A large pool-equipment manufacturer wants a corded robotic cleaner for the floors of domestic pools, to sell under its own name. Its customers want leaves, sand and algae gone without standing at the pool with a pole. The robot must find its own way over the floor, sink upright when it is let go at the surface, and be light enough for one person to lift out. The owner must be able to empty it and renew what wears on the floor without tools. It lives in chlorinated water of up to 35 °C and dries in full sun.

We supply at a price that is renegotiated every year, so the design must leave room to fall. The manufacturer's existing deck supply is used as it is.

We are a mid-sized firm with a machine shop, plastics and rubber moulding, sheet-metal and wire work, welding and final assembly. Outside suppliers cover castings, extrusions, cut sheet, foam, textiles, circuit boards, motors and cable.

| Need | Target or limit |
|---|---|
| Output | 20,000 a year |
| Price aim, without supply | EUR 190 ex works |
| Body, without cable | within 480 x 480 x 260 mm |
| Mass with cable | 10.5 kg at most |
| Supply (given) | 24 V DC, 7.5 A; about 130 W in work |
| Cable | 15 m |
| Depth | 5 m, IP68 |
| Coverage | 50 m² of floor in 2 hours |
| Water filtered | 16 m³/h |
| Debris held | 1 kg, wet |
| Lift at one end, water still inside | 170 N |
| Pull on the cable | 100 N |
| Outlet openings | no child's finger of 8.6 mm |

## Design

**1. What the brief comes down to**

- 5 m of water is 0.5 bar on anything that must stay dry.
- 15 m of two-core 1.5 mm² cable has 0.35 Ω. At 5.5 A it loses 1.9 V, so the motors run about 8% slow.
- Lifted out full, the bottom carries 1 kg of debris and about 170 mm of water. On 256 x 308 mm that is 10 + 131 = 141 N.
- At EUR 190, a second motor or mould must earn its place.

**2. One gearmotor, and a turn from the pump**

Two gearmotors, one a side, would steer well. Each weighs 1.34 kg, which takes my estimate of 9.5 kg to 10.8 kg, over the limit. The second would also fill the end of the dry box where the board lies. So one gearmotor drives both sides, forward and back.

To turn, the controller pulses the pump some twenty times between two legs, and the body swings on the impeller's reaction. Each start gives 0.45 N m; I estimate 0.3 N m of resistance on the floor. Legs are timed, without an encoder. An accelerometer takes a pitch over 35° for a wall.

**3. Water up the middle, felt on both sides**

Water enters two slots in the bottom lid, passes the filter and leaves straight up, so the jet presses the robot down with about 6 N (4.4 kg/s x 1.4 m/s).

- **Filter.** A flat felt over the lid would have 0.23 x 0.25 m = 0.058 m². A bag with a lobe on each side of the motor box has a main band of 0.60 x 0.255 m = 0.15 m², so water passes it at less than half the speed. It holds about 3 litres. Two wire hoops keep the lobes up, and rubber flaps shut the slots when the pump stops.
- **Pump.** A 61 mm axial impeller of 52 mm pitch sits directly on a 2,800 rpm motor, in a 64 mm tube. The ideal flow, 30.5 cm² between hub and tube x 52 mm x 2,800 rpm, is 26.7 m³/h; with an estimated 40% slip, 16 m³/h. At an estimated 0.05 bar the water takes 22 W, and the shaft gives 73 W.
- **Grille.** Twelve vanes and one ring leave cells that pass at most about 8.3 mm.

**4. One dry box across the robot**

Separate housings for pump and drive would need two lids, two gaskets and a wet lead between them. One box, 253 mm long inside, takes gearmotor, upright pump motor and board in a row.

It is glass-filled PBT for stiffness. The lid's floor, 3.6 mm over 76 mm with fixed edges, sees 11 MPa in bending at 0.05 MPa, without counting its ribs. Fourteen screws squeeze a nitrile gasket.

The pump shaft passes two lip seals with grease between them, in an aluminium boss. One stepped bore centres motor and seals, and the boss carries the motor's heat into the pump's stream. I estimate the motor at 40 K above the pool, so 75 °C in the warmest water; its cut-out opens at 110 °C.

**5. Tracks that are also the transmission**

The pulley drives one track from inside, that track turns both rollers, and the rollers turn the other track. No gears run in the sand.

- **Speed.** 16 teeth x 11 mm x 50 rpm = 8.8 m/min, or 8.1 at the end of the cable. With 308 mm of brush that sweeps 2.5 m² a minute: 50 m² in 20 minutes, or six times over in 2 hours. That margin pays for a path that isn't measured.
- **Wrap.** Straight from pulley to rollers, the track would wrap the pulley by only 36°, less than two teeth. Two guide wheels on its back raise this to at least 147°, six teeth.
- **Tension.** The tracks are TPU without cords, moulded short so that they stretch to 50 N and 25 N. This saves a tensioner.
- **Torque.** Bush friction (150 N a roller x 0.2 x 6 mm) and floor grip need about 0.5 N m at the pulley, before brush drag. The gearmotor is rated at 4 N m. The controller backs off at 2.5 N m, an 89 N pull. With half of that taken off 50 N, the slack side keeps about 5 N at best, since panels and bushes give a little. When it goes slack, a keeper on the chassis, about 1 mm over the lugs, holds the 2.4 mm teeth in mesh.
- **Alignment.** The pulley's adaptor hangs on a cross pin and ends in a bush of the side panel. It can tilt by 0.7°, so the bush may lie 0.6 mm off the motor's axis.

**6. Rollers from pipe**

A moulded tube 321 mm long needs its own tool and a long core. PVC pressure pipe, 50 x 4.6 mm, is sawn instead and bored at the ends to 41.4 mm, past the pipe's own scatter. Four like acetal wheels snap in. Their 12 mm journals run in HDPE bushes, wet, with 0.3 mm of play.

The brushes are mats buttoned round the tube, so they change in place. Their fins stand 4 mm proud and should lay over until the tracks bear. That 10 N (4 N of weight under water, 6 N of jet) bends them so far isn't shown; their hardness must be settled by trial. The belly then clears the floor by 10 mm, and a skid backs each lower run where the slope breaks.

**7. Sinking upright**

The gearmotor lies to one side. A foam horseshoe under the hood and a block over the pulley lean the same way. By estimate they put the centre of buoyancy 13 mm plumb above the centre of mass.

**8. Skin, handles and cable**

Hood, cover, panels and handles are ASA, for the sun. The hidden chassis and bottom lid are ABS. Both sides use one panel and both ends one handle, which saves moulds. One round socket places each panel; its other sockets are slots 1.4 mm longer than wide, which take up shrinkage.

The cable's clamp bites the 12 mm jacket and lies between V-shaped ribs of hood and motor box, so 100 N goes into the hood and not into the plug. Inside, a fork holds the tail off the impeller. The three leads to the board have different headers, so none can be swapped.

**Making**

- Injection moulded: skin, impeller and its tube, chassis, lids, motor box, screen, latches, flap strips, wheels, pulley, track flanges, sleeves, bushes, tracks, feet, brushes, bag clips, plug retainer, cable clamp and float shells.
- Pressed in EPDM: buttons and drain diaphragms.
- Die-cut: gasket, flaps, felt.
- Sawn and bored: roller tubes. Turned: seal boss and shaft adaptor. Bent: hoops. Coiled: cable guard. Foamed in shut moulds: floats.
- Bought: both motors, the board to our layout, shaft seals, O-rings, plug and socket, cable, screws.

**Assembly and service**

1. Fit seals, gearmotor, board and pump motor to the box; close it, leak-test it and add the impeller.
2. Button the drain diaphragms into the chassis and mount the box; add screen, adaptor with its pin, pulley, guide wheels and side float.
3. Lay in the rollers, stretch on the tracks, press in their outer flanges, and screw on the panels.
4. Pass the cable through the hood's middle hole and plug it in; screw down the hood with its handles, then tube and cover.
5. Latch in the bottom lid with its bag.

To empty the bag, the owner turns two latches, takes out the lid and pulls the clips off the bag's hem. The robot must be turned over for this.

**Check**

| Target | Verdict |
|---|---|
| Output | to be tested; the moulds suit this volume |
| EUR 190 | not costed, so room to fall isn't shown either; a priced parts list is due before release; served by one gearmotor, shared panel and handle moulds, sawn pipe, no tensioner |
| Size | met: 435 x 419 x 230 mm, over brushes, feet and buttons |
| Mass | to be tested; 9.5 kg by estimate |
| Power | met in steady work with the 52 mm impeller: 5.5 A x 24 V = 132 W; to be measured with the steeper one; a pump start can reach the supply's 7.5 A limit; the buyer must tell us whether it trips there, as the starts would then have to be softer and turn the robot less |
| 15 m cable | met, at a loss of 1.9 V |
| 5 m, IP68 | to be tested; 11 MPa in the lid; the drive's single lip seal, a standard type for about 0.5 bar, has nothing in hand and must become a 1 bar type like the pump's |
| Coverage | to be tested; six nominal passes |
| 16 m³/h | to be tested; likely about 8% short at the end of the cable, so before release the impeller's pitch must grow from 52 mm to at least 57 mm (52 / 0.92), until 16 m³/h is measured there; what the pump motor then draws has to be measured too |
| 1 kg of debris | to be tested; 141 N on two latches |
| 170 N lift, 100 N pull | to be tested |
| 8.6 mm finger | met: 8.3 mm at the cells' narrowest, a margin of only 0.3 mm |
| Sinks upright | to be tested |
| Chlorinated water at 35 °C, full sun | not shown; chlorine attacks acetal, so wheels, pulley and latches need a long soak, as do tracks, seals and the aluminium boss; the skin is ASA for the sun, but tracks, brushes, feet, cable and float need a weathering test; what fails needs another material |
| Emptying and wear parts without tools | bag and brushes have only latches, clips and buttons, but the hand force on clips and buttons is to be tested; to be tested also for the feet, whose old barbs must be pulled out by hand; missed for the tracks, which lie behind the screwed hood and panels. Before release the panels must take over the hood's skirt where it hides the tracks, and come off by hand, as must the outer track flanges; the hood stays screwed down over the impeller. This adds cost, and the panels' hold on the bushes has to be tested anew, as has refitting them by hand against the tracks' stretch |

The model doesn't yet have these three changes due before release: its impeller still has the 52 mm pitch, its drive seal is still the standard type, and its tracks still lie behind the screwed hood and panels, with pressed-in outer flanges.

The weak spots are my own trades. Steering has a margin of only 0.15 N m, on a guessed friction and without the cable's drag; both must be measured before release. The tracks rely on their stretch: give in the panels and creep in the TPU can use up the 5 N on the slack side before the controller backs off, and then only the keeper holds the teeth in mesh. A tenth of the stretch force is enough, and TPU loses more. So the controller must back off earlier, to suit the tension measured after long running at 35 °C, or the track needs cords or a tensioner.



design.py (build123d, millimetres) builds the pieces and their assembly, and ends with product, the parts list, where each made piece names the folder of its shop programs. Its other words: bodies: what moves as one, the first standing still; joins: how the copies of a body hold; joints: a tree, each at 0 in the pose drawn; after: joints that move first; holds_by: the pair that keeps a setting, or hand, or load; lifted: off the floor for this move; stops: copies that meet at the end of a range; couples: gears, screws, belts and cables; followers: pushed along until they touch; rolls: how it runs on the floor; cables: drawn only; order: each copy with the way it comes from, and how far; show: about six seconds of the product at work; comes_out: pulls right out; along: threaded on before the wire is fixed; limbs: a latch, tab or flap that bends as part of its piece; carries: the load of its use; yearly: how many are made in a year; spec: the ratings, loads, sizes and flows of such a product; drives: what moves each axis; tools: tool points with their payload. Part 1 of 3:

FILE: design.py
"""Corded pool-floor cleaner. x is the way it travels, y runs across, z is up."""

import math
from functools import cache

from build123d import *


DRAFT, LONG_DRAFT = 1.0, 0.6  # degrees, on short and on deep walls
SHUT_OFF = 4  # degrees, where the mould's halves shut on each other
ROOT_R = 0.8  # the fillet at the foot of a rib or in a groove; walls meet in a fillet of half their thickness
LAND = 2.5  # the length of a moulded seat that has no draft
CUT = Mode.SUBTRACT
SCREW, PILOT, CLEAR = 4.2, 3.4, 4.6  # thread-forming case screws and their holes
SMALL_SCREW, SMALL_PILOT, SMALL_CLEAR = 3.5, 2.8, 3.9
LID_PILOT, BOARD_PILOT = 3, 2.5  # wider, for the glass-filled box

# Tracks and rollers
TOOTH_PITCH, WHEEL_TEETH, PULLEY_TEETH = 11, 19, 16
LUG_PITCH, SHORT_TRACK_LUGS = 2 * TOOTH_PITCH, 41
WHEEL_R, PULLEY_R = (n * TOOTH_PITCH / math.tau for n in (WHEEL_TEETH, PULLEY_TEETH))
AXLE_X, AXLE_Z = (SHORT_TRACK_LUGS * LUG_PITCH - WHEEL_TEETH * TOOTH_PITCH) / 4, 44
TRACK_Y, TRACK_W, TRACK_T, TOOTH_H = 164, 27, 3, 2.4
LUG_TIP = 40 - WHEEL_R  # above the pitch line
DRIVE_Z, GUIDE_X, GUIDE_Z, GUIDE_D = 106, 56, 99, 39  # these give the long track 44 lugs
# The tracks, of 95 Shore A, are moulded short by TRACK_SHORT at each end wheel, and each guide wheel pushes the long one aside by TRACK_SET.
TRACK_SHORT, TRACK_SET = 1.5, 2.5  # this stretches the long track to 50 N and the short one to 25 N
KEEPER_R, KEEPER_T = PULLEY_R + LUG_TIP + 1, 3  # a hood over the pulley, nearer to the lugs than a tooth is high
RIM_W, TRACK_FLANGE_D, TRACK_FLANGE_T = TRACK_W + 1, 68, 2  # a ring closes each end wheel's rim
SLEEVE_D, SLEEVE_Y, SLEEVE_L, SLEEVE_KEY = 22, 192.4, 33, 2.4  # the guide wheels' wearing sleeves
JOURNAL_D, BUSH_D, BUSH_Y, BUSH_PLAY = 12, 16, 178, 0.3  # water-lubricated
BUSH_FLANGE, BUSH_L, SHOULDER_Y, JOURNAL_END_Y, WEB = 2, 21, BUSH_Y - 0.8, BUSH_Y + 20, 3
WEB_R, TOOTH_FOOT_R = 1.4, 0.7  # fillets on the wheels' webs; that round the teeth clears the track's edge
TUBE_D, TUBE_WALL, TUBE_END = 50, 4.6, 160.5  # PVC pressure pipe d50 SDR 11
TUBE_BORE, TUBE_BORE_L = 41.4, 24  # each end is bored past the pipe's own scatter of 39.4 to 41
SPOKES, SPOKE_T, SPOKE_L, CRUSH_D = 4, 2.2, 21.5, TUBE_BORE + 0.08  # in each end wheel's spigot; their edges are tight in the tube
KEY_W, KEY_L, BARB_AT, BARB_HOLE = 8, 16, 15, 8  # from the tube's end
FLANGE_D, FLANGE_Y = 78, 154.5
BRUSH_R, BRUSH_L, BRUSH_BASE, BRUSH_ROWS = AXLE_Z, 154, 3.5, 12  # the fins stand proud of the lugs, and bend under load until the tracks bear
BRUSH_BORE = TUBE_D - 1.1  # stretched over the tube
FIN_PITCH, FIN_SLANT, FIN_T, BLADE_SLIT = 14, 35, 2.6, 1.2
SEAM_ROW, SEAM_GAP, SEAM_NECK, SEAM_HEAD, SEAM_DEPTH = 9, 1, 8, 20, 6  # the T-shaped tabs that button a brush shut

# Shell
WALL = 3.2
COVE = 1  # how far the cove under the dome's crease reaches to each side
CROWN_Z, CROWN_RX, CROWN_RY = 219.5, 205, 475  # height and radii of the dome
SKIRT_Y, NOSE_X, HEM_Z = 206, 208, 12
SHELL_ROWS = [  # a quarter of the shell, rib by rib from the end round to the side
    # crease x, y | flank: lead, scoop, belly, its z | foot x, y, z | brim z, shoulder z | skirt x, y, z
    (103, 0, 0.10, 19, 0.62, 152, 167, 0, 104, 106, 94, NOSE_X, 0, 64),
    (102, 27, 0.10, 19, 0.62, 152, 167, 45, 104, 105, 93, NOSE_X, 55, 64),
    (96, 55, 0.10, 19, 0.62, 153, 165, 90, 104, 102, 90, NOSE_X, 110, 62),
    (84, 83, 0.11, 17, 0.62, 156, 163, 128, 105, 98, 85, NOSE_X, 158, 60),
    (71, 108, 0.14, 12, 0.64, 159, 158, 158, 106, 96, 81, NOSE_X, 188, 57),
    (65, 128, 0.22, 6, 0.68, 160, 150, 177, 108, 97, 76, 207, 201, 56),
    (62, 145, 0.32, 1, 0.73, 160, 139, 188, 111, 101, 86, 203, SKIRT_Y, 60),
    (56, 154, 0.40, 0, 0.78, 162, 126, 194, 115, 108, 98, 184, SKIRT_Y, 70),
    (47, 159, 0.46, 0, 0.83, 167, 106, 197, 121, 117, 112, 140, SKIRT_Y, 90),
    (36, 161, 0.50, 0, 0.86, 173, 80, 199, 128, 125, 122, 96, SKIRT_Y, 106),
    (24, 163, 0.52, 0, 0.88, 178, 54, 200, 135, 132, 129, 60, SKIRT_Y, 118),
    (12, 163, 0.53, 0, 0.89, 181, 27, 200, 140, 137, 134, 29, SKIRT_Y, 124),
    (0, 163, 0.53, 0, 0.89, 182, 0, 200, 142, 139, 136, 0, SKIRT_Y, 126),
]
ARCH_Z, ARCH_R, ARCH_SLOPE, ARCH_END_Z = 115.5, 150, 20, 54  # the seam between shell and side panel
BRIM_X, EAR_Y = 181, 195  # the windows over the brushes
SEAT_Z, SEAT_HOLE = 200, 80  # under the cover
SHELL_SCREW, LUG_Z = (119, 168), 125
LIP_H, LIP_T, LIP_PLAY, RIM_GAP = 6, 1.2, 0.3, 0.05  # the shell lies on the chassis's rim, and a lip laps it inside

# Trim floats
TRIM_X, TRIM_Y, TRIM_Z, TRIM_BAY, TRIM_GAP = 113, (-60, 146), 146, (58, 46), 2
TRIM_PINS, TRIM_PIN_D, TRIM_PIN_Z = [(s * x, y) for x, y in ((66, 10), (42, 70)) for s in (1, -1)], 6, 176
SIDE_FLOAT_X, SIDE_FLOAT_Y, SIDE_FLOAT_Z, SIDE_PINS = 108, (155, 190), 122, [(58, 136), (-58, 136)]

# Top cover and outlet
COVER_A, COVER_B, COVER_Z, COVER_RX, COVER_RY, COVER_T = 72, 100, 221, 190, 450, 2.5
COVER_SCREW_X, NOTCH_Y, NOTCH_D = 52, 97, 22
OUTLET_D, VANES, VANE_RING_D, VANE_Z, VANE_TOP = 64, 12, 46, 208, 216  # no cell passes a child's finger of 8.6
COVER_BLEND = 1.2
GATE_POCKET = 1  # in the shell's seat, under the cover's gate
GUARD_LEGS, GUARD_LEG_Z = 8, 150  # round the pump's inlet
IMPELLER_D, IMPELLER_PITCH, IMPELLER_Z, IMPELLER_H, BLADE_ANGLE = 61, 52, 170, 22, 100

# Handles
HANDLE_R, HANDLE_X, HANDLE_Z, HANDLE_TILT = 156, 166.5, 212.5, 26.5  # the arc, its apex and its lean
GRIP_W, GRIP_H, GRIP_WALL = 27.5, 19, 3
BOOT_X, BOOT_RAKE = 124, 1.5  # where the seam leaves the grip's middle and runs down to the shell, mm a mm
TIP_R = 0.45  # blunts the halves where the raked seam would leave a feather edge
COLLAR_AT, COLLAR_FALL = (90, 140, 174.5), (0.62, 0.15)  # where a handle lands, and how the shell falls there
BOOT_SCREW, BOOT_Z = (90, 139), 162
POST, POST_D, POST_Z = (137, 90), 18.5, 128
BUTTON, BUTTON_Z, BUTTON_TURN, BUTTON_STEM = (150, 73), 224, 25, 7
VENTS = [(-26, 17), (-8, 12), (14, 4)]  # y and length

# Side panels and feet
PANEL_T, PANEL_Z, PANEL_WRAP, PANEL_BEVEL = 3.4, 35.5, 11, 1.4
PANEL_RIBS, END_RIBS, RUN_RIB_Z = (39.5, 66), (46.5, 53), 76
LENS_X, LENS_Z, LENS_DEPTH, LENS_LEAN = 108, 90, 3, 4  # the arched relief
PANEL_BEND = 1.4  # the fillet at the relief's step and at the foot of the bushes' bosses and bores
SPACER_X, SPACER_Z, SPACER_D = 114, 50, 18
SOCKET_BORE, PANEL_SLOT = SPACER_D - 0.7, 1.4  # the panel's sockets for these spacers
UPPER_CUP, LOWER_CUP, CUP_D, CUP_BORE, CUP_Y, CUP_FLOOR = (88, 101), (118, 28.5), 15, 10.2, 170, 3  # for the panel's screws
FOOT_T, FOOT_X, FOOT_WRAP, PRONG_T = 2.5, (183, 206.5), 9, 3
STUDS, STUD_D = [(188, 41), (195, 41)], 4

# Chassis
WELL_X, WELL_Y, CHASSIS_WALL, CHASSIS_Z, SHELF_X, SHELF_Z = 124, 150, 4.3, 14, 163, 94
CHASSIS_BEND = 1.8  # the fillet between its walls
MOUNT, MOUNT_Z = (61, 137), 48
DRAIN_X, DRAIN_Z, DRAIN_D = 82, 55, 28
APRON_Y, APRON_Z = 158.5, 29  # the aprons beside the bottom lid: their outer face and their top
SKID_X, SKID_Y, SKID_Z, SKID_T, SKID_RAMP = 84, 188, 14.9, 2.6, (18, 6)
SADDLE_PLAY, SADDLE_Z = 1.5, 26  # the wheels run clear of the saddles under the tracks' pull; a journal's lead-in is as wide

# Motor unit
BOX_X, BOX_Y, BOX_WALL, BOX_Z, BOX_TOP, DECK_Z, DECK_Y = 40, 126.5, 3.6, 70, 154, 148, 40
BOX_BEND, RAMP_R = BOX_WALL / 2, 6  # the fillet inside its corners, and those of the ramps beside the deck
RIM_X, RIM_Y, RIM_T, RIM_HAUNCH, DISH_Z = 55.5, 141, 4, 3, 54
LID_SCREWS = [(s * 50.5, y) for s in (1, -1) for y in (-110, -55, 0, 55, 110)] + [(s * 39, t * 135.5) for s in (1, -1) for t in (1, -1)]
GASKET_W, GASKET_H, GROOVE_W, GROOVE_H = 3.2, 3, 4.8, 2.35
GASKET_X, GASKET_Y, GASKET_R = BOX_X + 4, BOX_Y + 4, 9
GEAR_Y, GEAR_SQUARE, GEAR_HOLES, GEAR_L, GEAR_SHAFT, GEAR_SHAFT_L, GEAR_PILOT = 124, 60, 49, 88, 12, 32, 18
PUMP_D, PUMP_L, PUMP_SHAFT, PUMP_SHAFT_L, PUMP_HOLES, PUMP_PILOT, PUMP_Z = 64, 84, 8, 43, 38, 18, 144
SEAL_D, SEAL_W, GEAR_SEAL_Y, GEAR_SEAT_Y, BOSS_AF, BOSS_T = 22, 7, 129.5, 131, 56, 4  # DIN 3760 seals, 8 and 12 x 22 x 7
SEAL_BORE, PILOT_PLAY = SEAL_D - 0.1, 0.15  # a seat in plastic is tighter than one in metal
BONDED_ID, BONDED_WEB, BONDED_OD, BONDED_T, BONDED_LIP = 4.6, 6, 9, 1, 0.15  # M4 bonded seals under the motors' screws
SOCKET, SOCKET_Z, SOCKET_TOP, PLUG_D = (16, -92), 139, 165, 20
RETAINER_D, RETAINER_PITCH, RETAINER_THREAD, RETAINER_NECK, RETAINER_H = 28, 1.5, 7, 12.5, 15
RETAINER_HEAD_D, RELIEF_D, SOCKET_THREAD, PLUG_FLANGE = 32, 26, 8.5, 4
BOARD_AT, BOARD_SIZE, BOARD_HOLES, BOARD_T, BOARD_R = (0, -81, 125), (66, 84), (56, 74), 1.6, 2
ADAPTOR_Y, ADAPTOR_D, PULLEY_Y, PULLEY_BORE, PULLEY_FLAT = 140, 22, 160.5, 16, 6.5
DRIVE_PIN_Y, DRIVE_PIN_D, DRIVE_PIN_L, ADAPTOR_PLAY = 146, 4, 20, 0.2  # spring pin ISO 8752
BOSS_SPIGOT, RING_R, RING_GROOVE = 45, 25.5, (2.7, 1.55)  # the seal boss passes the deck, in which its O-ring lies
FORK_X, FORK_Z = 46, 164  # where the cable's tail is clipped beside the pump

# Filter
SCREEN_X, SCREEN_Y, SCREEN_T, STRIP_T = RIM_X + 3.5, RIM_Y + 3.5, 2.5, 2.5
LID_Z, LID_T, HEM_X, HEM_Y, LID_TOP = 22, 3.5, 115, 126, 37
LID_X, LID_Y, LID_PLAY = WELL_X + 4, WELL_Y + 4, 1  # the suction seats the lid on the lower edge of all four walls
INTAKE_X, INTAKE_W, INTAKE_L, FLAP_T, STRIP_X, STRIP_SCREWS = 91, 24, 170, 2, 71, (-70, 0, 70)
FLAP_GRIP = 0.85 * FLAP_T  # what the strip squeezes it to
FELT, BAG_TOP, BAG_SAG, BAG_INNER_X, BAG_BEND = 1.5, 138, 40.5, 62, 5
HOOP_D, HOOP_Y, HOOP_BEND = 4, 116, 16
LATCH_Y, LATCH_Z, LATCH_T, LATCH_PIN, LATCH_TONGUE, LATCH_TAIL, LATCH_GRIP = 142, 18, 3.3, 8, 18, 26, 3.5
DETENT_R, DETENT_T, DETENT_NOSE, DETENT_AT, DETENT_POST = 18.4, 1.9, 21.1, 208, (22.4, 212.6)  # radii and angles about the latch's pivot
FENCE_X, FENCE_Y, FENCE_RAMP = (-25, 32), 111, 14
CHANNEL_W, CLIP_L, LONG_CLIP_L, CLIP_H = 4, 2 * HEM_X, 2 * HEM_Y + 4, 16  # the clips wedge the bag's hem into a channel of the lid
CLIP_TABS, TAB_W, TAB_T, TAB_BARB, TAB_SLIT, PULL_W, PULL_H = (-85, 85), 8, 1.6, 0.5, 2, 20, 16

# Cable
CABLE_D, CABLE_GRIP, CABLE_BITE, TAIL_D = 12, 11.4, 10, 8.5  # its buoyant jacket, the bores and ribs that squeeze it, and the bare tail
FLOAT_L, FLOAT_D, FLOAT_WALL, FLOAT_AT, FLOAT_WAY = 120, 64, 2.5, (-28, 258, 321.5), (-0.11, 0.67, 0.73)
FLOAT_PEG, PEG_D, CORE_L, CORE_PIN_Z = (46, 10.5), 4, 76, 18
ENTRY_AT, ENTRY_WAY, GUARD_D, GUARD_L, GUARD_WIRE = (0, 96, 207), (-0.16, 0.84, 0.52), 14, 28, 1.2
CLAMP_SCREWS, CLAMP_W, CLAMP_H, CLAMP_SEAT, CLAMP_FLANGE, SLOT_W = 24, 14, 9, 4.5, 24, 15.2
VEE_X, VEE_PLAY = 10.8, 0.4  # the V-blocks that shut the clamp in
ENTRY, RISE = Vector(ENTRY_WAY).normalized(), Vector(FLOAT_WAY).normalized()
GUARD_FOOT = Vector(ENTRY_AT) - ENTRY * (GUARD_L + 8)
SLOT = Plane((*ENTRY_AT[:2], 0), x_dir=(ENTRY.Y, -ENTRY.X, 0))  # its y lies under the cable
CLAMP_AT = GUARD_FOOT - ENTRY * (CLAMP_W / 2)


def tan(degrees):
    return math.tan(math.radians(degrees))


def polar(radius, degrees):
    return radius * math.cos(math.radians(degrees)), radius * math.sin(math.radians(degrees))


def both(x, y):
    return [(x, y), (x, -y)]


def corners(x, y):
    return both(x, y) + both(-x, y)


def level(z):
    return Plane.XY.offset(z)


def across(y):
    """Sketch x and y are the robot's x and z; the normal points to -y."""
    return Plane.XZ.offset(-y)


def cones(spots, d, z0, z1, draft=DRAFT, on=Plane.XY):
    """Round bosses or cored holes, d across at z0 and narrowing by the draft toward z1."""
    high = abs(z1 - z0)
    bases = [Plane(on.from_local_coords((x, y, z0)), x_dir=on.x_dir, z_dir=on.z_dir * (z1 - z0)) for x, y in spots]
    return [Solid.make_cone(d / 2, d / 2 - high * tan(draft), high, base) if draft else Solid.make_cylinder(d / 2, high, base) for base in bases]


def pilots(spots, d, mouth, floor):
    """Cored holes for thread-forming screws, d across at half their depth."""
    return cones(spots, d + abs(floor - mouth) * tan(LONG_DRAFT), mouth, floor, LONG_DRAFT)


def slab(w, l, r, z0, z1, draft=DRAFT, at=(0, 0), on=Plane.XY):
    """A block with corner radius r, w by l at z0 and narrowing by the draft toward z1."""
    def outline(z, less):
        wire = Wire.make_rect(w - 2 * less, l - 2 * less)
        return on * Pos(*at, z) * (wire.fillet_2d(r - less, wire.vertices()) if r else wire)

    return Solid.make_loft([outline(z0, 0), outline(z1, abs(z1 - z0) * tan(draft))], ruled=True)


def oval(a, b, z0, z1, draft=DRAFT):
    less = abs(z1 - z0) * tan(draft)
    return Solid.make_loft([Wire(Edge.make_ellipse(a - k, b - k, level(z))) for z, k in ((z0, 0), (z1, less))], ruled=True)


def turned(*points):
    """A solid of revolution about z, from its half section: (radius, z), or (radius, z, fillet) at a rounded corner."""
    section = Face(Wire.make_polygon([(r, 0, z) for r, z, *_ in points]))
    for r, z, rounding in (point for point in points if len(point) == 3):
        section = section.fillet_2d(rounding, section.vertices().sort_by_distance((r, 0, z))[:1])
    return Solid.revolve(section, 360, Axis.Z)


def rounded(solid, radius, end=-1, axis=Axis.Z):
    """The solid with a fillet round its upper (end -1) or lower (end 0) face."""
    return solid.fillet(radius, solid.faces().sort_by(axis)[end].edges())


def blend(*outlines):
    """Straight walls from one polygon of (x, y, z) to the next."""
    return Solid.make_loft([Wire.make_polygon(points) for points in outlines], ruled=True)


# ---------------------------------------------------------------- shell, cover and handles


def crown(x, y):
    return CROWN_Z - x * x / (2 * CROWN_RX) - y * y / (2 * CROWN_RY)


def shell_rib(cx, cy, lead, scoop, belly, belly_z, fx, fy, fz, brim_z, shoulder_z, sx, sy, sz):
    """One rib of the shell, in four bands: dome, flank, brim and skirt."""
    def curve(a, b, c, d):
        return [a * (1 - t) ** 3 + b * (3 * t * (1 - t) ** 2) + c * (3 * t * t * (1 - t)) + d * t**3 for t in (k / 6 for k in range(7))]

    def between(a, b, share, z):
        return Vector(a.X + (b.X - a.X) * share, a.Y + (b.Y - a.Y) * share, z)

    def skirt(z):
        spread = 1 + (sz - z) * tan(DRAFT) / SKIRT_Y
        return Vector(sx * spread, sy * spread, z)

    crease, foot = Vector(cx, cy, crown(cx, cy)), Vector(fx, fy, fz)
    first = math.sqrt(2 * WALL / (CROWN_Z - crease.Z))  # the dome starts on a level ring under the cover
    dome = [Vector(cx * f, cy * f, crown(cx * f, cy * f)) for f in (first + (1 - first) * k / 3 for k in range(4))]
    fall = lead * (cx * (fx - cx) / CROWN_RX + cy * (fy - cy) / CROWN_RY) + scoop
    flank = curve(crease, between(crease, foot, lead, crease.Z - fall), between(crease, foot, belly, belly_z), foot)
    brim = curve(foot, between(foot, skirt(sz), 0.55, brim_z), skirt(shoulder_z), skirt(sz))
    return dome + flank[1:] + brim[1:] + [skirt(HEM_Z)]


@cache
def shell_body(depth=0.0):
    """The shell's outer form as a solid, or what lies deeper than depth under it."""
    def mirrored(row, columns):
        return [-v if k in columns else v for k, v in enumerate(row)]

    half = [mirrored(row, (1, 7, 12)) for row in SHELL_ROWS[:0:-1]] + SHELL_ROWS
    rows = half + [mirrored(row, (0, 6, 11)) for row in half[-2:0:-1]]
    count = len(rows)
    ribs = [shell_rib(*((a + 4 * b + c) / 6 for a, b, c in zip(rows[k - 1], rows[k], rows[(k + 1) % count]))) for k in range(count)]
    last = len(ribs[0]) - 1

    def sunk(k, i):
        round_way = ribs[(k + 1) % count][i] - ribs[k - 1][i]
        normals = [(ribs[k][j + 1] - ribs[k][j]).cross(round_way).normalized() for j in (max(i - 1, 0), min(i, last - 1))]
        mean = (normals[0] + normals[1]).normalized()
        point = ribs[k][i] - mean * (depth / mean.dot(normals[0]))
        return Vector(point.X, point.Y, ribs[k][i].Z - depth) if i in (0, last) else point

    def ring(i, before=0.0, after=0.0):  # through point i of every rib, moved so far toward the point before it and the one after it
        def place(k):
            at = sunk(k, i)
            return sum(((sunk(k, j) - at).normalized() * far for j, far in ((i - 1, before), (i + 1, after)) if far), at)

        points = [place(k % count) for k in range(count + 1)]
        ways = [Vector((points[k + 1].X - points[k - 1 if k else -2].X) / 2, 0, 0) for k in (0, count // 2)]
        steps = list(range(count // 2 + 1))
        return Wire([Edge.make_spline(points[: count // 2 + 1], ways, parameters=steps, scale=False),
            Edge.make_spline(points[count // 2 :], ways[::-1], parameters=steps, scale=False)])

    rings = [ring(i) for i in range(last + 1)]
    bands = [rings[a : b + 1] for a, b in ((0, 3), (3, 9), (9, 15), (15, last))]
    if depth:  # inside, the dome's crease is coved
        cove = [ring(3, COVE, 0), ring(3, COVE / 4, COVE / 4), ring(3, 0, COVE)]
        bands[:2] = rings[:3] + cove[:1], cove, cove[-1:] + rings[4:10]
    body = Solid(Shell([Face(rings[0]), *(face for band in bands for face in Shell.make_loft(band).faces()), Face(rings[-1])])).fix()
    if depth:
        return body
    return body.fillet(ROOT_R, [body.edges().sort_by_distance(edge @ 0.5)[0] for edge in rings[9].edges()])  # outside, the brim's


def arch(rise=0.0, bottom=0.0, reach=NOSE_X + 40):
    """The side view of all that lies under the seam, lifted by rise."""
    bend_x, bend_z = polar(ARCH_R, 90 - ARCH_SLOPE)
    bend_z += ARCH_Z - ARCH_R + rise
    end_z = ARCH_END_Z + rise
    end_x = bend_x + (bend_z - end_z) / tan(ARCH_SLOPE)
    with BuildSketch() as side:
        with BuildLine():
            ThreePointArc((-bend_x, bend_z), (0, ARCH_Z + rise), (bend_x, bend_z))
            Polyline((bend_x, bend_z), (end_x, end_z), (reach, end_z), (reach, bottom), (-reach, bottom), (-reach, end_z),
                (-end_x, end_z), (-bend_x, bend_z))
        make_face()
    return side.sketch


def brush_windows(narrower=1.5):
    """The openings over both brushes; they are narrower at the bottom, since the cavity's steel forms them."""
    def outline(z, more):
        with BuildSketch(level(z)) as plan:
            with Locations((BRIM_X + 40, 0)):
                RectangleRounded(80 + 2 * more, 2 * (EAR_Y + more), 22)
        return plan.sketch.wire()

    window = Solid.make_loft([outline(ARCH_END_Z - 10, 1 - narrower), outline(ARCH_Z, 1)], ruled=True)
    return [window, window.rotate(Axis.Z, 180)]


def shell_pockets():
    """What is sunk into the shell from above: the cover's seat, the cable's way out, and the wells for screws, posts and handle bosses."""
    return [
        slab(4, 8, 1, SEAT_Z + 1, SEAT_Z - GATE_POCKET, at=(COVER_A - 1.8, 0)),  # room for the vestige of the cover's gate
        oval(COVER_A + 0.3, COVER_B + 0.3, SEAT_Z, COVER_Z, -DRAFT),
        slab(SLOT_W + 1, 26, 7.4, SEAT_Z, COVER_Z, -DRAFT, on=SLOT),
        *cones(corners(*SHELL_SCREW), 10.5, LUG_Z + WALL, COVER_Z, -DRAFT),
        *cones(corners(*POST), POST_D - 1.2, POST_Z, HANDLE_Z, -DRAFT),
        *cones(corners(*BOOT_SCREW), 9, BOOT_Z, SEAT_Z, -DRAFT),
    ]


def shell_holes():
    """The holes through the floors of these pockets. The cable's slot opens into the middle hole, which the plug passes."""
    return [
        slab(SLOT_W, 72, 7.4, SEAT_Z - WALL - 1, COVER_Z, -DRAFT, at=(0, -34), on=SLOT),
        *cones([(0, 0)], SEAT_HOLE, SEAT_Z - WALL - 1, SEAT_Z + 1, -DRAFT),
        *pilots([(-COVER_SCREW_X, 0), (COVER_SCREW_X, 0)], PILOT, SEAT_Z + 1, SEAT_Z - 13),
        *cones(TRIM_PINS, TRIM_PIN_D - 3, SEAT_Z + 1, SEAT_Z - 12),
        *cones(corners(*SHELL_SCREW), CLEAR, LUG_Z - 0.5, LUG_Z + WALL + 1, 0),
        *cones(corners(*POST), CLEAR, POST_Z - WALL - 0.5, POST_Z + 1, 0),
        *cones(corners(*BOOT_SCREW), CLEAR, BOOT_Z - WALL - 0.5, BOOT_Z + 1, 0),
    ]


def clamp_point(along, up):
    """A point beside the cable's clamp, so far along the cable and square to it, as y and z of the slot's plane."""
    centre, run = SLOT.to_local_coords(CLAMP_AT), math.hypot(ENTRY.X, ENTRY.Y)
    return centre.Y + along * run - up * ENTRY.Z, centre.Z + along * ENTRY.Z + up * run


def vee_blocks(outline, root_z):
    """A rib with that outline on each side of the cable, thickest at root_z."""
    def flank(x, way):
        return [SLOT.from_local_coords((x + way * (1.6 - abs(z - root_z) * tan(LONG_DRAFT)), y, z)) for y, z in outline]

    return [blend(flank(x, -1), flank(x, 1)) for x in (VEE_X, -VEE_X)]


def clamp_stops():
    """The upper V-blocks, which take the cable's pull from its clamp and keep this from turning."""
    front, top, root = CLAMP_W / 2 + VEE_PLAY, CLAMP_H + VEE_PLAY, SEAT_Z - 2
    toe, apex, heel = clamp_point(front, -CLAMP_H), clamp_point(front, top), clamp_point(1 - CLAMP_W / 2, top)
    return vee_blocks([(toe[0] + 4, toe[1]), toe, apex, heel, (heel[0] - 0.3, root), (apex[0] + 26, root)], root)


def clamp_cradle():
    """The lower V-blocks, on the motor box, which take the cable's push."""
    back, floor, root = -CLAMP_W / 2 - VEE_PLAY, -CLAMP_H - VEE_PLAY, BOX_TOP - 3
    toe, apex, heel = clamp_point(5, floor), clamp_point(back, floor), clamp_point(back, 5)
    with BuildPart() as cradle:
        add(slab(50, 30, 0, root - 0.5, BOX_TOP, 0, at=(0, DECK_Y + 24)))  # the level top of the box, beside the ramp
        add(vee_blocks([(toe[0] + 1, root), toe, apex, heel, (heel[0] - 3, heel[1]), (heel[0] - 5, root)], root))
        fillet(cradle.edges(Select.NEW).sort_by(SortBy.LENGTH)[-4:], BOX_BEND)
    return cradle.part


def rim_lip():
    """Laps the inside of the chassis's rim all round, and the suction draws the rim against it."""
    w, l, foot = 2 * (SHELF_X - WALL - LIP_PLAY), 2 * (WELL_Y + 0.4 - LIP_PLAY), SHELF_Z + WALL + 1
    ring = slab(w, l, 4, foot, SEAT_Z, -0.5) - slab(w - 2 * LIP_T, l - 2 * LIP_T, 4, foot, SEAT_Z, 0.5)
    return ring - Pos(0, 0, -LIP_H) * shell_body(WALL)


@cache
def shell_room():
    """The room under the shell, between the undersides of its pockets."""
    with BuildPart() as room:
        add(shell_body(WALL))
        add(oval(COVER_A + WALL, COVER_B + WALL, SEAT_Z - WALL, COVER_Z, -DRAFT), mode=CUT)
        fillet(room.edges(Select.NEW), WALL / 2)
        add(cones([(-COVER_SCREW_X, 0), (COVER_SCREW_X, 0)], 8.6, SEAT_Z, SEAT_Z - 15), mode=CUT)
        add(slab(23, 32, 11, SEAT_Z - WALL, COVER_Z, -DRAFT, on=SLOT), mode=CUT)
        add(clamp_stops(), mode=CUT)
        add(rim_lip(), mode=CUT)
        add(cones(TRIM_PINS, TRIM_PIN_D, SEAT_Z - WALL, TRIM_PIN_Z, LONG_DRAFT), mode=CUT)
        add(cones(corners(*SHELL_SCREW), 15, LUG_Z, COVER_Z, -DRAFT), mode=CUT)
        add(cones(corners(*POST), POST_D + 3.4, POST_Z - WALL, HANDLE_Z, -DRAFT), mode=CUT)
        add(cones(corners(*BOOT_SCREW), 13.6, BOOT_Z - WALL, SEAT_Z, -DRAFT), mode=CUT)
    return room.part


def make_shell():
    with BuildPart() as shell:
        add(shell_body())
        add(shell_pockets(), mode=CUT)
        add(shell_room(), mode=CUT)
        add(shell_holes(), mode=CUT)
        extrude(across(0) * arch(), amount=SKIRT_Y + 20, both=True, mode=CUT)
        add(brush_windows(), mode=CUT)
    return shell.part


def trim_hollow():
    """The underside of the trim float bridges the motor box."""
    return slab(2 * TRIM_BAY[0] - 10, 4 * WELL_Y, 0, TRIM_Z, BOX_TOP + 3, 5)


def make_trim_float():
    """A horseshoe of closed-cell foam, which its buoyancy keeps on four pins under the dome. It and the side float lie over the gearmotor's
    side and carry its weight: the centre of buoyancy is 13 mm plumb above the centre of mass, so the cleaner sinks upright."""
    (y0, y1), (bay_x, bay_y), top = TRIM_Y, TRIM_BAY, SEAT_Z - WALL
    with BuildPart() as foam:
        add(slab(2 * TRIM_X, y1 - y0, 6, TRIM_Z, top, at=(0, (y0 + y1) / 2)))
        add(Pos(0, 0, -TRIM_GAP) * shell_body(WALL), mode=Mode.INTERSECT)
        add(slab(2 * bay_x, 200, 12, TRIM_Z, top, -DRAFT, at=(0, bay_y - 100)), mode=CUT)  # the water's way to the pump
        add(slab(40, 80, 12, TRIM_Z, top, -DRAFT, at=(0, -28), on=SLOT), mode=CUT)  # the cable and its clamp
        add([slab(60, 40, 9, TRIM_Z, top, -DRAFT, at=(s * (BOOT_SCREW[0] + 20), BOOT_SCREW[1] + 10)) for s in (1, -1)], mode=CUT)
        add(trim_hollow(), mode=CUT)
        add(cones(TRIM_PINS, TRIM_PIN_D - 0.8, top, TRIM_PIN_Z - 2, LONG_DRAFT), mode=CUT)
    return foam.part


def make_side_float():
    """Closed-cell foam over the drive pulley, on two pins of the chassis, where the shell shuts it in."""
    y0, y1 = SIDE_FLOAT_Y
    with BuildPart() as foam:
        add(slab(2 * SIDE_FLOAT_X, 100, 5, y0, y1, at=(0, SIDE_FLOAT_Z + 50), on=SIDE))
        add(Pos(0, 0, -TRIM_GAP) * shell_body(WALL), mode=Mode.INTERSECT)
        add(cones([(0, DRIVE_Z)], 2 * (KEEPER_R + KEEPER_T + 1), y0, y1, -DRAFT, on=SIDE), mode=CUT)
        add(cones(SIDE_PINS, TRIM_PIN_D - 0.8, y0, y0 + 18, LONG_DRAFT, on=SIDE), mode=CUT)
    return foam.part


def cover_dome(depth=0.0):
    """All that lies deeper than depth under the cover's doubly curved top."""
    centre = COVER_Z - COVER_RX
    side, edge = polar(COVER_RX - depth, 60)
    top = Edge.make_three_point_arc((-side, 0, centre + edge), (0, 0, COVER_Z - depth), (side, 0, centre + edge))
    section = Face(Wire([top, *Wire.make_polygon([(side, 0, centre + edge), (side, 0, 170), (-side, 0, 170), (-side, 0, centre + edge)],
        close=False).edges()]))
    axis = Axis((0, 0, COVER_Z - COVER_RY), (1, 0, 0))
    return Solid.revolve(section.rotate(axis, -16), 32, axis)


def vane():
    """One swept vane of the grille; it thickens downward."""
    def outline(z, t):
        inner, mid, outer = Vector(3.4, 0, z), Vector(17, 3.2, z), Vector(OUTLET_D / 2 + 1, 0, z)
        side = Vector(0, t / 2)
        arcs = [Edge.make_three_point_arc(inner + side * s, mid + side * s, outer + side * s) for s in (1, -1)]
        return Wire([*arcs, Edge.make_line(inner - side, inner + side), Edge.make_line(outer - side, outer + side)])

    return Solid.make_loft([outline(VANE_Z, 1.4), outline(VANE_TOP, 1.1)], ruled=True)


def cable_notch():
    """The cable's way through the cover's rim; it leans so far since the mould shuts off along it."""
    return cones([(NOTCH_Y, 0)], NOTCH_D - 1, SEAT_Z, COVER_Z, -SHUT_OFF, on=Plane.XY.rotated((0, 0, 90)))


def make_top_cover():
    screws = [(-COVER_SCREW_X, 0), (COVER_SCREW_X, 0)]
    with BuildPart() as room:
        add(oval(COVER_A - COVER_T, COVER_B - COVER_T, SEAT_Z - 1, COVER_Z))
        add(cover_dome(COVER_T), mode=Mode.INTERSECT)
        fillet(room.edges(Select.NEW), COVER_T / 2)
        add(cones([(0, 0)], OUTLET_D + 5, VANE_Z, COVER_Z, -DRAFT) + cones(screws, 14, SEAT_Z - 2, COVER_Z, -DRAFT), mode=CUT)
        fillet(room.edges(Select.NEW).filter_by_position(Axis.Z, VANE_Z, COVER_Z), ROOT_R)
    with BuildPart() as cover:
        add(oval(COVER_A, COVER_B, SEAT_Z, COVER_Z + 1))
        add(cover_dome(), mode=Mode.INTERSECT)
        add(room.part, mode=CUT)
        add(cones([(0, 0)], OUTLET_D, VANE_Z, COVER_Z + 1, -DRAFT), mode=CUT)
        add([rounded(well, 0.7, 0) for well in cones(screws, 9.6, SEAT_Z + WALL, COVER_Z, -DRAFT)], mode=CUT)
        dome = cover.faces().sort_by(Axis.Z)[-1]
        fillet([edge for hole in dome.inner_wires() for edge in hole.edges()], COVER_BLEND)
        add(cones(screws, CLEAR, SEAT_Z, SEAT_Z + WALL, 0), mode=CUT)
        add(cable_notch(), mode=CUT)
        with PolarLocations(0, VANES):
            add(vane())
        ring = VANE_RING_D / 2
        add(turned((ring - 0.7, VANE_Z), (ring + 0.7, VANE_Z), (ring + 0.55, VANE_TOP), (ring - 0.55, VANE_TOP)))
        add(cones([(0, 0)], 8.6, VANE_Z, VANE_TOP))
        add(cones([(0, 0)], 5, VANE_Z, VANE_TOP - 2), mode=CUT)
    return cover.part


def make_impeller_tube():
    """The duct round the impeller, clamped between the shell's seat and the cover. Its legs fence the inlet against the cable,
    and its tongue shuts the cable's slot."""
    r, pilot, flange = OUTLET_D / 2, SEAT_HOLE / 2 - 0.2, SEAT_HOLE / 2 + 3.5
    top, run = SEAT_Z + 2.5, math.hypot(ENTRY.X, ENTRY.Y)
    cable = (top - ENTRY_AT[2]) * run / ENTRY.Z  # where the cable passes the tongue's top
    with BuildPart() as tube:
        add(slab(SLOT_W + 8, 48, 2, SEAT_Z, top, at=(0, cable - 28), on=SLOT))
        add(slab(SLOT_W - 0.6, 14, 2, SEAT_Z, SEAT_Z - 2, at=(0, cable - 39), on=SLOT))  # a key in the slot
        add(SLOT * Pos(0, cable) * oval(GUARD_D / 2 + 0.6, GUARD_D / 2 / ENTRY.Z + 5.5, SEAT_Z, top, -DRAFT), mode=CUT)
        add(turned(
            (r, VANE_Z), (r + 2.3, VANE_Z), (r + 2.5, top), (flange - 0.04, top), (flange, SEAT_Z), (pilot, SEAT_Z),
            (pilot - 0.1, SEAT_Z - 2.5), (pilot - 0.6, SEAT_Z - 3), (pilot - 1.9, SEAT_Z - 3), (pilot - 2, SEAT_Z), (r + 3.3, SEAT_Z),
            (r + 2.9, IMPELLER_Z), (r + 1.8, IMPELLER_Z), (r + 0.4, IMPELLER_Z + 3)))
        with PolarLocations(r + 1.6, GUARD_LEGS, 180 / GUARD_LEGS):
            add(slab(2.2, 6, 0, IMPELLER_Z + 3, GUARD_LEG_Z, LONG_DRAFT))
    return tube.part


def lean(shape):
    """Leans what is built round the handle's level arc into place; upright walls stay upright for the mould."""
    run, rise = polar(1, HANDLE_TILT)
    return shape.transform_geometry(Matrix([[run, 0, 0, HANDLE_X - HANDLE_R * run], [0, 1, 0, 0], [rise, 0, 1, HANDLE_Z - HANDLE_R * rise]]))


def grip(depth, way, skirt=0.0, sweep=78):
    """The upper (way 1) or lower (way -1) half of the level arc, depth under its skin, with walls that run on past the seam by skirt."""
    half, high = GRIP_W / 2 - depth, GRIP_H / 2 - depth
    with BuildSketch(Plane.XZ) as section:
        wide, narrow = half + skirt * tan(2), half - high * tan(2)
        with BuildLine():
            Polyline((HANDLE_R - wide, -way * skirt), (HANDLE_R - narrow, way * high), (HANDLE_R + narrow, way * high),
                (HANDLE_R + wide, -way * skirt), close=True)
        make_face()
        fillet([v for v in section.vertices() if v.Y * way > 1], 8.5 - depth)
    return Solid.revolve(section.sketch.face().rotate(Axis.Z, -sweep), 2 * sweep, Axis.Z)


def tongue(play):
    """The two lips that locate the halves for welding."""
    edge, sweep = GRIP_W / 2 - GRIP_WALL / 2 + play, 40 + play
    section = Face(Wire.make_polygon([(HANDLE_R + s * edge, 0, z) for s, z in ((-1, -0.5), (1, -0.5), (1, 1.5 + play), (-1, 1.5 + play))]))
    return Solid.revolve(section.rotate(Axis.Z, -sweep), 2 * sweep, Axis.Z)


def span(shift=0.0, top=0.0):
    """In the level arc's frame: what lies under the seam between the two halves, moved outward by shift and up by top."""
    u = HANDLE_R - (HANDLE_X - BOOT_X) / math.cos(math.radians(HANDLE_TILT)) + shift
    return blend(*([(u, y, top), (u + 150, y, top), (u + 150, y, top - 120), (u - 120 * BOOT_RAKE, y, top - 120)] for y in (-250, 250)))


def landing(side, rise=0.0):
    """The plane in which a handle's end meets the shell."""
    x, y, z = COLLAR_AT
    return Plane((x, side * y, z + rise), x_dir=(1, 0, -COLLAR_FALL[0]), z_dir=(COLLAR_FALL[0], side * COLLAR_FALL[1], 1))


def collar(side):
    """The flare round a handle's end."""
    steps = ((17, 23.5, -7), (16.8, 23.3, 1), (14.8, 20.3, 3.5), (12, 16.5, 6))
    return Solid.make_loft([Wire(Edge.make_ellipse(a, b, landing(side, rise))) for a, b, rise in steps], ruled=True)


def make_handle_top():
    with BuildPart() as skin:
        add(grip(0, 1, 32))
        add(span(), mode=CUT)
    with BuildPart() as room:
        add(grip(GRIP_WALL, 1, 34, 79))
        add(tongue(0.1))
    with BuildPart() as top:
        add(lean(skin.part))
        add([collar(side) - lean(span(-0.3)) for side in (1, -1)])
        for side in (1, -1):
            with Locations(Location((BUTTON[0], side * BUTTON[1], 0), (0, 0, side * BUTTON_TURN))):
                add(oval(8.6, 6.8, BUTTON_Z, BUTTON_Z - 18, -4))
        add(lean(room.part), mode=CUT)
        add(Pos(0, 0, 0.2) * shell_body(), mode=CUT)
        fillet([top.edges().sort_by_distance((BOOT_X - 2, side * 128, 190))[0] for side in (1, -1)], TIP_R)  # inside the raked seam
        add([boss & lean(grip(1, 1, 40)) for boss in cones(both(*BOOT_SCREW), 8.6, BOOT_Z, SEAT_Z, -LONG_DRAFT)])
        add(pilots(both(*BOOT_SCREW), PILOT, BOOT_Z, BOOT_Z + 19), mode=CUT)
        add(cones(both(*BUTTON), BUTTON_STEM, BUTTON_Z, BUTTON_Z - 18, LONG_DRAFT), mode=CUT)
        add([slab(2.6, length, 0, HANDLE_Z + 2, HANDLE_Z + 16, -DRAFT, at=(HANDLE_X - 1.5, y)) for y, length in VENTS], mode=CUT)
    return top.part


def make_handle_bottom():
    with BuildPart() as skin:
        add(grip(0, -1))
        add(span(0.2), mode=Mode.INTERSECT)
        add(tongue(0))
    with BuildPart() as bottom:
        add(lean(skin.part))
        ends = bottom.faces().sort_by(Axis.X)[:2]
        fillet([edge for end in ends for edge in end.edges().sort_by(Axis.Z)[:-1]], TIP_R)
        add([post & lean(span(-20, -2)) for post in cones(both(*POST), POST_D - 1.6, POST_Z, HANDLE_Z, -0.7)])
        add(lean(grip(GRIP_WALL, -1, 3)), mode=CUT)
        add(cones(both(*POST), POST_D - 6, POST_Z + 18, HANDLE_Z - 8, -0.7), mode=CUT)
        with Locations(*both(*POST)):  # a screw boss inside the foot of each post
            add(turned((3.9, POST_Z), (6.5, POST_Z), (6.3, POST_Z + 15), (4.1, POST_Z + 15)), mode=CUT)
        add(pilots(both(*POST), PILOT, POST_Z, POST_Z + 15), mode=CUT)
    return bottom.part


def make_button():
    """A rubber foot for storing the cleaner upside down."""
    with BuildPart() as cap:
        Sphere(6.3, arc_size1=0, align=None)
    with BuildPart() as button:
        add(cap.part.transform_geometry(Matrix([[1.3, 0, 0, 0], [0, 1, 0, 0], [0, 0, 1, 0]])))
        r = BUTTON_STEM / 2
        barbs = [point for z in (-2, -4.5, -7) for point in ((r, z + 0.4), (r + 0.24, z), (r, z - 1.6))]
        add(turned((0, 0), (r, 0), *barbs, (r - 0.7, -9.5), (0, -9.5)))
    return button.part


# ---------------------------------------------------------------- side panels and feet: z points into the robot


def spacer_spots():
    return [(s * GUIDE_X, GUIDE_Z) for s in (1, -1)], [(s * SPACER_X, SPACER_Z) for s in (1, -1)]


BUSH_SPOTS = [(-AXLE_X, AXLE_Z), (AXLE_X, AXLE_Z), (0, DRIVE_Z)]
CUP_SPOTS = [(s * x, z) for x, z in (UPPER_CUP, LOWER_CUP) for s in (1, -1)]
CUP_END, CUP_START = SKIRT_Y - CUP_Y, PANEL_T + 0.8


def panel_form(depth, top):
    """The panel's plate with its two ends wrapped round the corners, depth under its face."""
    with BuildPart() as form:
        with BuildSketch(across(PANEL_Z - depth)) as plan:
            end = NOSE_X - depth
            with BuildLine():
                Polyline((-end, depth), (end, depth), (end + (top - depth) * tan(2), top), (-end - (top - depth) * tan(2), top), close=True)
            make_face()
            fillet(plan.vertices().group_by(Axis.Y)[0], 10 - depth)
        extrude(amount=-120)
    return form.part


def lens(behind):
    """The panel's arched relief, which deepens toward the floor, grown by behind."""
    high = LENS_Z - PANEL_Z
    radius = (LENS_X**2 + high**2) / (2 * high)
    floor = Plane((0, LENS_Z, LENS_DEPTH + behind), z_dir=(0, tan(LENS_LEAN), 1))
    return rounded(cones([(0, LENS_Z - radius)], 2 * (radius + behind), -1, 40, 3)[0].split(floor, Keep.BOTTOM), PANEL_BEND + behind)


def cup_mouths():
    """What is cut off the lower cups, so that the panel's edge hides them."""
    top = LOWER_CUP[1] + CUP_BORE / 2
    return blend(*([(x, top, 0), (x, top, CUP_START), (x, top - 14, CUP_START + 10), (x, top - 14, 0)] for x in (-NOSE_X, NOSE_X)))


def slots(spots, d, z0, z1, draft=DRAFT):
    """Like cones, but PANEL_SLOT longer along x."""
    def outline(z, less):
        with BuildSketch(level(z), mode=Mode.PRIVATE) as slot:
            SlotCenterToCenter(PANEL_SLOT, d - 2 * less)
        return slot.sketch.wire()

    slot = Solid.make_loft([outline(z0, 0), outline(z1, abs(z1 - z0) * tan(draft))], ruled=True)
    return [Pos(spot) * slot for spot in spots]


def make_side_panel():
    """It is located on four spacers of the chassis and screwed on from outside, through two cups behind the shell's skirt and two under its own edge.
    One socket is round and places it along the robot; the other three and the screws' holes are slots, which take up both mouldings' shrinkage."""
    guides, spacers = spacer_spots()
    round_socket, long_sockets = guides[:1], guides[1:] + spacers
    boss_r, boss_end, rib_end = BUSH_D / 2 + 2.7, SKIRT_Y - BUSH_Y - BUSH_FLANGE, PANEL_WRAP
    tip = (boss_r - (boss_end - PANEL_T) * tan(LONG_DRAFT), boss_end), (0, boss_end)
    boss = turned((0, PANEL_T), (boss_r, PANEL_T), *tip)
    coved_boss = turned((0, PANEL_T - 1), (boss_r + 2, PANEL_T - 1), (boss_r + 2, PANEL_T), (boss_r, PANEL_T, PANEL_BEND), *tip)
    with BuildPart() as panel:
        add(panel_form(0, PANEL_WRAP))
        add(panel_form(PANEL_T, PANEL_WRAP + 1), mode=CUT)
        edges = [Pos(0, 0, z) * arch(-0.2 - less, PANEL_Z + 0.01 + less).wire() for less, z in ((0.15, 0), (0, PANEL_WRAP))]
        add(Solid.make_loft(edges, ruled=True), mode=Mode.INTERSECT)
        add(blend(*([(x, PANEL_Z - 1, -1), (x, PANEL_Z + PANEL_BEVEL + 1, -1), (x, PANEL_Z - 1, PANEL_BEVEL + 1)]
            for x in (-NOSE_X, NOSE_X))), mode=CUT)
        add(lens(PANEL_T) & slab(4 * LENS_X, 2 * LENS_Z, 0, 1, PANEL_WRAP, -LONG_DRAFT, at=(0, PANEL_Z + LENS_Z + 0.15)))
        fillet(panel.edges(Select.NEW).filter_by(GeomType.CIRCLE).filter_by_position(Axis.Z, PANEL_T - 0.1, PANEL_T + 0.1), PANEL_BEND)
        with BuildSketch(level(PANEL_T)):  # a tongue behind the shell's skirt
            add(arch(5))
            add(arch(-3), mode=CUT)
            Rectangle(2 * AXLE_X, 300, mode=Mode.INTERSECT)
            with Locations(*guides, BUSH_SPOTS[2]):
                Circle(12)
        extrude(amount=1.8)
        fillet([panel.edges().sort_by_distance((x, z - 12, PANEL_T))[0] for x, z in (*guides, BUSH_SPOTS[2])], 1.2)
        add([Pos(spot) * boss for spot in BUSH_SPOTS])
        add([(Pos(spot) * coved_boss).split(Plane.ZX.offset(PANEL_Z + 1)) for spot in BUSH_SPOTS[:2]])  # these bear the tracks' pull
        add(cones(round_socket, SPACER_D + 4.4, PANEL_T, rib_end) + slots(long_sockets, SPACER_D + 4.4, PANEL_T, rib_end))
        for z, half in zip(PANEL_RIBS, (AXLE_X - 9, 148)):
            add(slab(2 * half, 2, 0, PANEL_T, rib_end, at=(0, z)))
        add([slab(2, PANEL_RIBS[1] - PANEL_RIBS[0], 0, PANEL_T, rib_end, at=(x, sum(PANEL_RIBS) / 2)) for x in (-140, -70, 0, 70, 140)])
        add([slab(AXLE_X - SPACER_X, 2, 0, PANEL_T, rib_end, at=(s * (AXLE_X + SPACER_X) / 2, z))
            for z in END_RIBS for s in (1, -1)])  # these carry the tracks' pull from the bushes to the spacers
        add(slab(2 * SPACER_X, 2, 0, PANEL_T, SKIRT_Y - TRACK_Y - TRACK_W - 1, at=(0, RUN_RIB_Z)))  # faces the edge of the track's upper run
        add([cup - cup_mouths() for cup in cones(CUP_SPOTS, CUP_D, CUP_START, CUP_END, LONG_DRAFT)])
        for (x, z), way, length in ((UPPER_CUP, -1, 14), (LOWER_CUP, 1, 6)):  # two gussets to each cup
            add([slab(2, length, 0, PANEL_T, rib_end, at=(s * x + u, z + way * (CUP_BORE + length) / 2)) for s in (1, -1) for u in (3, -3)])
        add(lens(0), mode=CUT)
        add([rounded(bore, PANEL_BEND, 0) for bore in cones(BUSH_SPOTS, BUSH_D, boss_end, PANEL_T, LONG_DRAFT)], mode=CUT)
        add([slab(3.2, 6, 0, boss_end - 5, boss_end, -DRAFT, at=(x, z + BUSH_D / 2 + 1)) for x, z in BUSH_SPOTS], mode=CUT)
        sockets = cones(round_socket, SOCKET_BORE, PANEL_T, rib_end, -DRAFT) + slots(long_sockets, SOCKET_BORE, PANEL_T, rib_end, -DRAFT)
        add([rounded(bore, ROOT_R, 0) for bore in sockets], mode=CUT)
        add(cones(CUP_SPOTS, CUP_BORE, PANEL_T, CUP_END - CUP_FLOOR, LONG_DRAFT), mode=CUT)
        add(slots(CUP_SPOTS, CLEAR, CUP_END - CUP_FLOOR, CUP_END, 0), mode=CUT)
        add(cones([(s * x, z) for x, z in STUDS for s in (1, -1)], STUD_D, 0, PANEL_T, 0), mode=CUT)
    return panel.part

def make_foot(hand=1):
    """A band round the panel's corner with two prongs and a small pad, buttoned through the panel."""
    (x0, x1), top, sole = FOOT_X, PANEL_Z + 8, PANEL_Z - FOOT_T

    def band(z):  # behind the prongs the ledge's draft runs toward the core
        low, high = ((run * tan(LONG_DRAFT)) for run in (abs(z + FOOT_T - PRONG_T), FOOT_WRAP - z))
        return [(x0 + low, sole + low, z), (x0 + 60, sole + low, z), (x0 + 60, top - high, z), (x0 + low, top - high, z)]

    with BuildPart() as foot:
        add(Pos(0, -4 * FOOT_T) * panel_form(-FOOT_T, PANEL_WRAP))
        add(blend(*(band(z) for z in (-FOOT_T, PRONG_T - FOOT_T, FOOT_WRAP))), mode=Mode.INTERSECT)
        add(panel_form(0, PANEL_WRAP), mode=CUT)
        add(slab(9, 4, 1, -FOOT_T, -FOOT_T - 0.8, 10, at=(x0 + 9, PANEL_Z + 2)))
        with BuildSketch(level(-FOOT_T)):
            with BuildLine():
                Polyline((x0 + 1, sole + 1), (190, 4), (191.5, 4), (197, sole - 4), (206.5, 9), (208, 9), (x1 - 1.5, sole + 1), close=True)
            make_face()
        extrude(amount=PRONG_T, dir=(0, 0, 1))
        with Locations(*STUDS):
            r = STUD_D / 2
            add(turned((0, 0), (r, 0), (r, PANEL_T), (r + 0.5, PANEL_T), (r + 0.5, PANEL_T + 0.6), (r - 0.8, PANEL_T + 3), (0, PANEL_T + 3)))
        if hand < 0:
            mirror(about=Plane.YZ, mode=Mode.REPLACE)
    return foot.part


def make_right_foot():
    return make_foot(1)


def make_left_foot():
    return make_foot(-1)


# ---------------------------------------------------------------- tracks and rollers

GUIDE_W, GUIDE_R = TRACK_W + 2, GUIDE_D / 2 - TRACK_SET + LUG_TIP  # the guide wheels run on the lugs' tips
SHORT_WAY = [((s * (AXLE_X - TRACK_SHORT), AXLE_Z), WHEEL_R) for s in (-1, 1)]
LONG_WAY = SHORT_WAY + [((GUIDE_X, GUIDE_Z), -GUIDE_R), ((0, DRIVE_Z), PULLEY_R), ((-GUIDE_X, GUIDE_Z), -GUIDE_R)]


def track_line(way, out=0.0):
    """Straights and arcs round the wheels, out from the pitch line; a negative radius bends the track backward."""
    def touch(wheel, heading):
        (x, y), r = wheel
        return Vector(x + (r + out) * math.sin(heading), y - (r + out) * math.cos(heading))

    pairs = list(zip(way, way[1:] + way[:1]))
    headings = [math.atan2(b[1] - a[1], b[0] - a[0]) - math.asin((s - r) / math.dist(a, b)) for (a, r), (b, s) in pairs]
    edges = []
    for (wheel, following), heading, onward in zip(pairs, headings, headings[1:] + headings[:1]):
        hand = math.copysign(1, following[1])
        middle = heading + hand * (hand * (onward - heading) % math.tau) / 2
        edges.append(Edge.make_line(touch(wheel, heading), touch(following, heading)))
        edges.append(Edge.make_three_point_arc(*(touch(following, h) for h in (heading, middle, onward))))
    return edges


def along(edges, pitch):
    """Places at every pitch along the track: x is the way it runs, y points inward."""
    total, places, start = sum(e.length for e in edges), [], 0
    count = round(total / pitch)
    for edge in edges:
        while len(places) < count and (run := len(places) * total / count - start) < edge.length:
            places.append(Plane(edge @ (run / edge.length), x_dir=edge % (run / edge.length), z_dir=(0, 0, 1)).location)
        start += edge.length
    return places


def make_track(way):
    """Moulded in the outline in which it runs, not as a round ring."""
    inner, line = TRACK_T / 2, track_line(way)
    with BuildPart() as track:
        with BuildSketch():
            add(Face(Wire(track_line(way, inner)), [Wire(track_line(way, -inner))]))
            with Locations(*along(line, LUG_PITCH)):
                Polygon((-4, 0), (-3, -LUG_TIP), (3, -LUG_TIP), (4, 0), align=None)
            with Locations(*along(line, TOOTH_PITCH)):  # teeth
                Polygon((2.6, 0), (1.4, inner + TOOTH_H), (-1.4, inner + TOOTH_H), (-2.6, 0), align=None)
        extrude(amount=TRACK_W, dir=(0, 0, 1))
    return track.part


def make_long_track():
    return make_track(LONG_WAY)


def make_short_track():
    return make_track(SHORT_WAY)


def toothed_rim(pitch_r, teeth, z0, z1):
    """A rim for the track's teeth, with a groove on +x; it narrows toward z1."""
    r, less = pitch_r - TRACK_T / 2, (z1 - z0) * tan(LONG_DRAFT)
    floor = r - TOOTH_H - 0.2

    def groove(z, more):
        return [(floor - more, -1.6 - more, z), (r + 1, -3 - more, z), (r + 1, 3 + more, z), (floor - more, 1.6 + more, z)]

    with BuildPart() as rim:
        add(turned((floor - 2, z0), (r, z0), (r - less, z1), (floor - 2 + less, z1)))
        with PolarLocations(0, teeth):
            add(blend(groove(z0, 0), groove(z1, less)), mode=CUT)
    return rim.part


def rim_foot(wheel, inside):
    """The edges in which a toothed rim meets the web, inside it or round its teeth."""
    web = wheel.faces().filter_by(Plane.XY).filter_by_position(Axis.Z, WEB - 0.1, WEB + 0.1)
    dish, flange = web.sort_by(lambda face: face.bounding_box().max.X)
    return (dish.outer_wire() if inside else flange.inner_wires()[0]).edges()


BARB_Z = BARB_HOLE / 2 - 0.8 - BARB_AT


def barb_window():
    """The way of the steel that forms the barb's catching face; on the three sides where it shuts off it leans more."""
    inner, outer, half = 0.7 - TUBE_BORE / 2, -1.1 - TUBE_BORE / 2, 2.3
    wall, free = ((WEB - BARB_Z) * tan(draft) for draft in (LONG_DRAFT, SHUT_OFF))
    return blend(*([(a, -w, z), (b, -w, z), (b, w, z), (a, w, z)]
        for a, b, w, z in ((outer, inner, half, BARB_Z), (outer - free, inner + wall, half + free, WEB))))


def spigot_spoke():
    """Ties the slit spigot to the hub. Its edge stands proud of the spigot as a crush rib, without draft and behind a lead-in."""
    r, hub = CRUSH_D / 2, JOURNAL_D / 2
    disc = turned((hub, 0), (r, 0), (r, 2.5 - SPOKE_L), (r - 1.2, -SPOKE_L), (hub, -SPOKE_L))
    return disc & slab(TUBE_D, SPOKE_T, 0, 0, -SPOKE_L, LONG_DRAFT, at=(TUBE_D / 2, 0))


def make_end_wheel():
    """z runs outward from the tube's end. Its spigot has a key, opposite that an arm with a barb, and spokes,
    which hold the wheel square to the tube against the track's pull."""
    flange, spigot = FLANGE_D / 2, TUBE_BORE / 2 - 0.15
    skirt, shoulder, end = FLANGE_Y - TUBE_END, SHOULDER_Y - TUBE_END, JOURNAL_END_Y - TUBE_END
    r = JOURNAL_D / 2
    with BuildPart() as wheel:
        add(turned(
            (5.4, -SPOKE_L), (7, -SPOKE_L), (7.3, 0, WEB_R),
            (spigot - 2.7, 0, WEB_R), (spigot - 2.4, -22), (spigot - 1, -22), (spigot - 0.4, -20), (spigot, 0, 1),
            (flange - 2.6, 0, WEB_R), (flange - 2.4, skirt), (flange - 1, skirt), (flange, skirt + 2), (flange + 0.08, WEB),
            (r + 2.26, WEB, WEB_R), (r + 2.1, shoulder), (r + 0.2, shoulder), (r, end - SADDLE_PLAY), (r - SADDLE_PLAY, end), (0, end),
            (0, end - 3), (3, end - 3, WEB_R), (3.3, shoulder - 3), (4.8, shoulder - 5)))
        add(toothed_rim(WHEEL_R, WHEEL_TEETH, WEB, WEB + RIM_W))
        fillet(rim_foot(wheel.part, inside=True), WEB_R)
        fillet(rim_foot(wheel.part, inside=False), TOOTH_FOOT_R)
        with PolarLocations(0, SPOKES, 180 / SPOKES):
            add(spigot_spoke())
        roots = wheel.edges(Select.NEW).filter_by_position(Axis.Z, 0.1 - SPOKE_L, WEB)
        fillet([edge for edge in roots if math.hypot(edge.center().X, edge.center().Y) < spigot - 2], SPOKE_T / 2)
        add(slab(3.6, KEY_W - 0.2, 0, 0, 0.5 - KEY_L, LONG_DRAFT, at=(spigot + 1, 0)) - cones([(0, 0)], 2 * spigot - 2, 0, -20, 0))
        add(slab(6, 3, 0, -22, 0, LONG_DRAFT, at=(spigot - 2.4, 0)), mode=CUT)
        add([slab(8, 2, 0, -22, 0, LONG_DRAFT, at=at) for at in both(2.4 - spigot, 5)], mode=CUT)
        add(blend(*([(-x, -w, z), (1 - spigot, -w, z), (1 - spigot, w, z), (-x, w, z)]
            for x, w, z in ((spigot + 0.9, 2, BARB_Z), (spigot + 0.88, 1.98, BARB_Z - 1), (spigot - 0.5, 1.9, BARB_Z - 6)))))
        add(barb_window(), mode=CUT)
        add(cones([polar(13, 90 * k) for k in range(4)], 6, 0, WEB, 0), mode=CUT)  # the tube floods and drains here
        mouth, top = TRACK_FLANGE_SEAT + 0.75, WEB + RIM_W
        add(turned((mouth, top), (mouth - 1.2, top), (mouth - 1.2, top - 2)), mode=CUT)  # the track flange's lead-in
        with PolarLocations(17.7, 4, 2.5 * 360 / WHEEL_TEETH):
            add(slab(20.6, SPOKE_T, 0, WEB, shoulder - 2))
        fillet(wheel.edges(Select.NEW), SPOKE_T / 2)
    return wheel.part


TRACK_FLANGE_SEAT = WHEEL_R - TRACK_T / 2 - TOOTH_H - 2.2 + RIM_W * tan(LONG_DRAFT) + 0.04
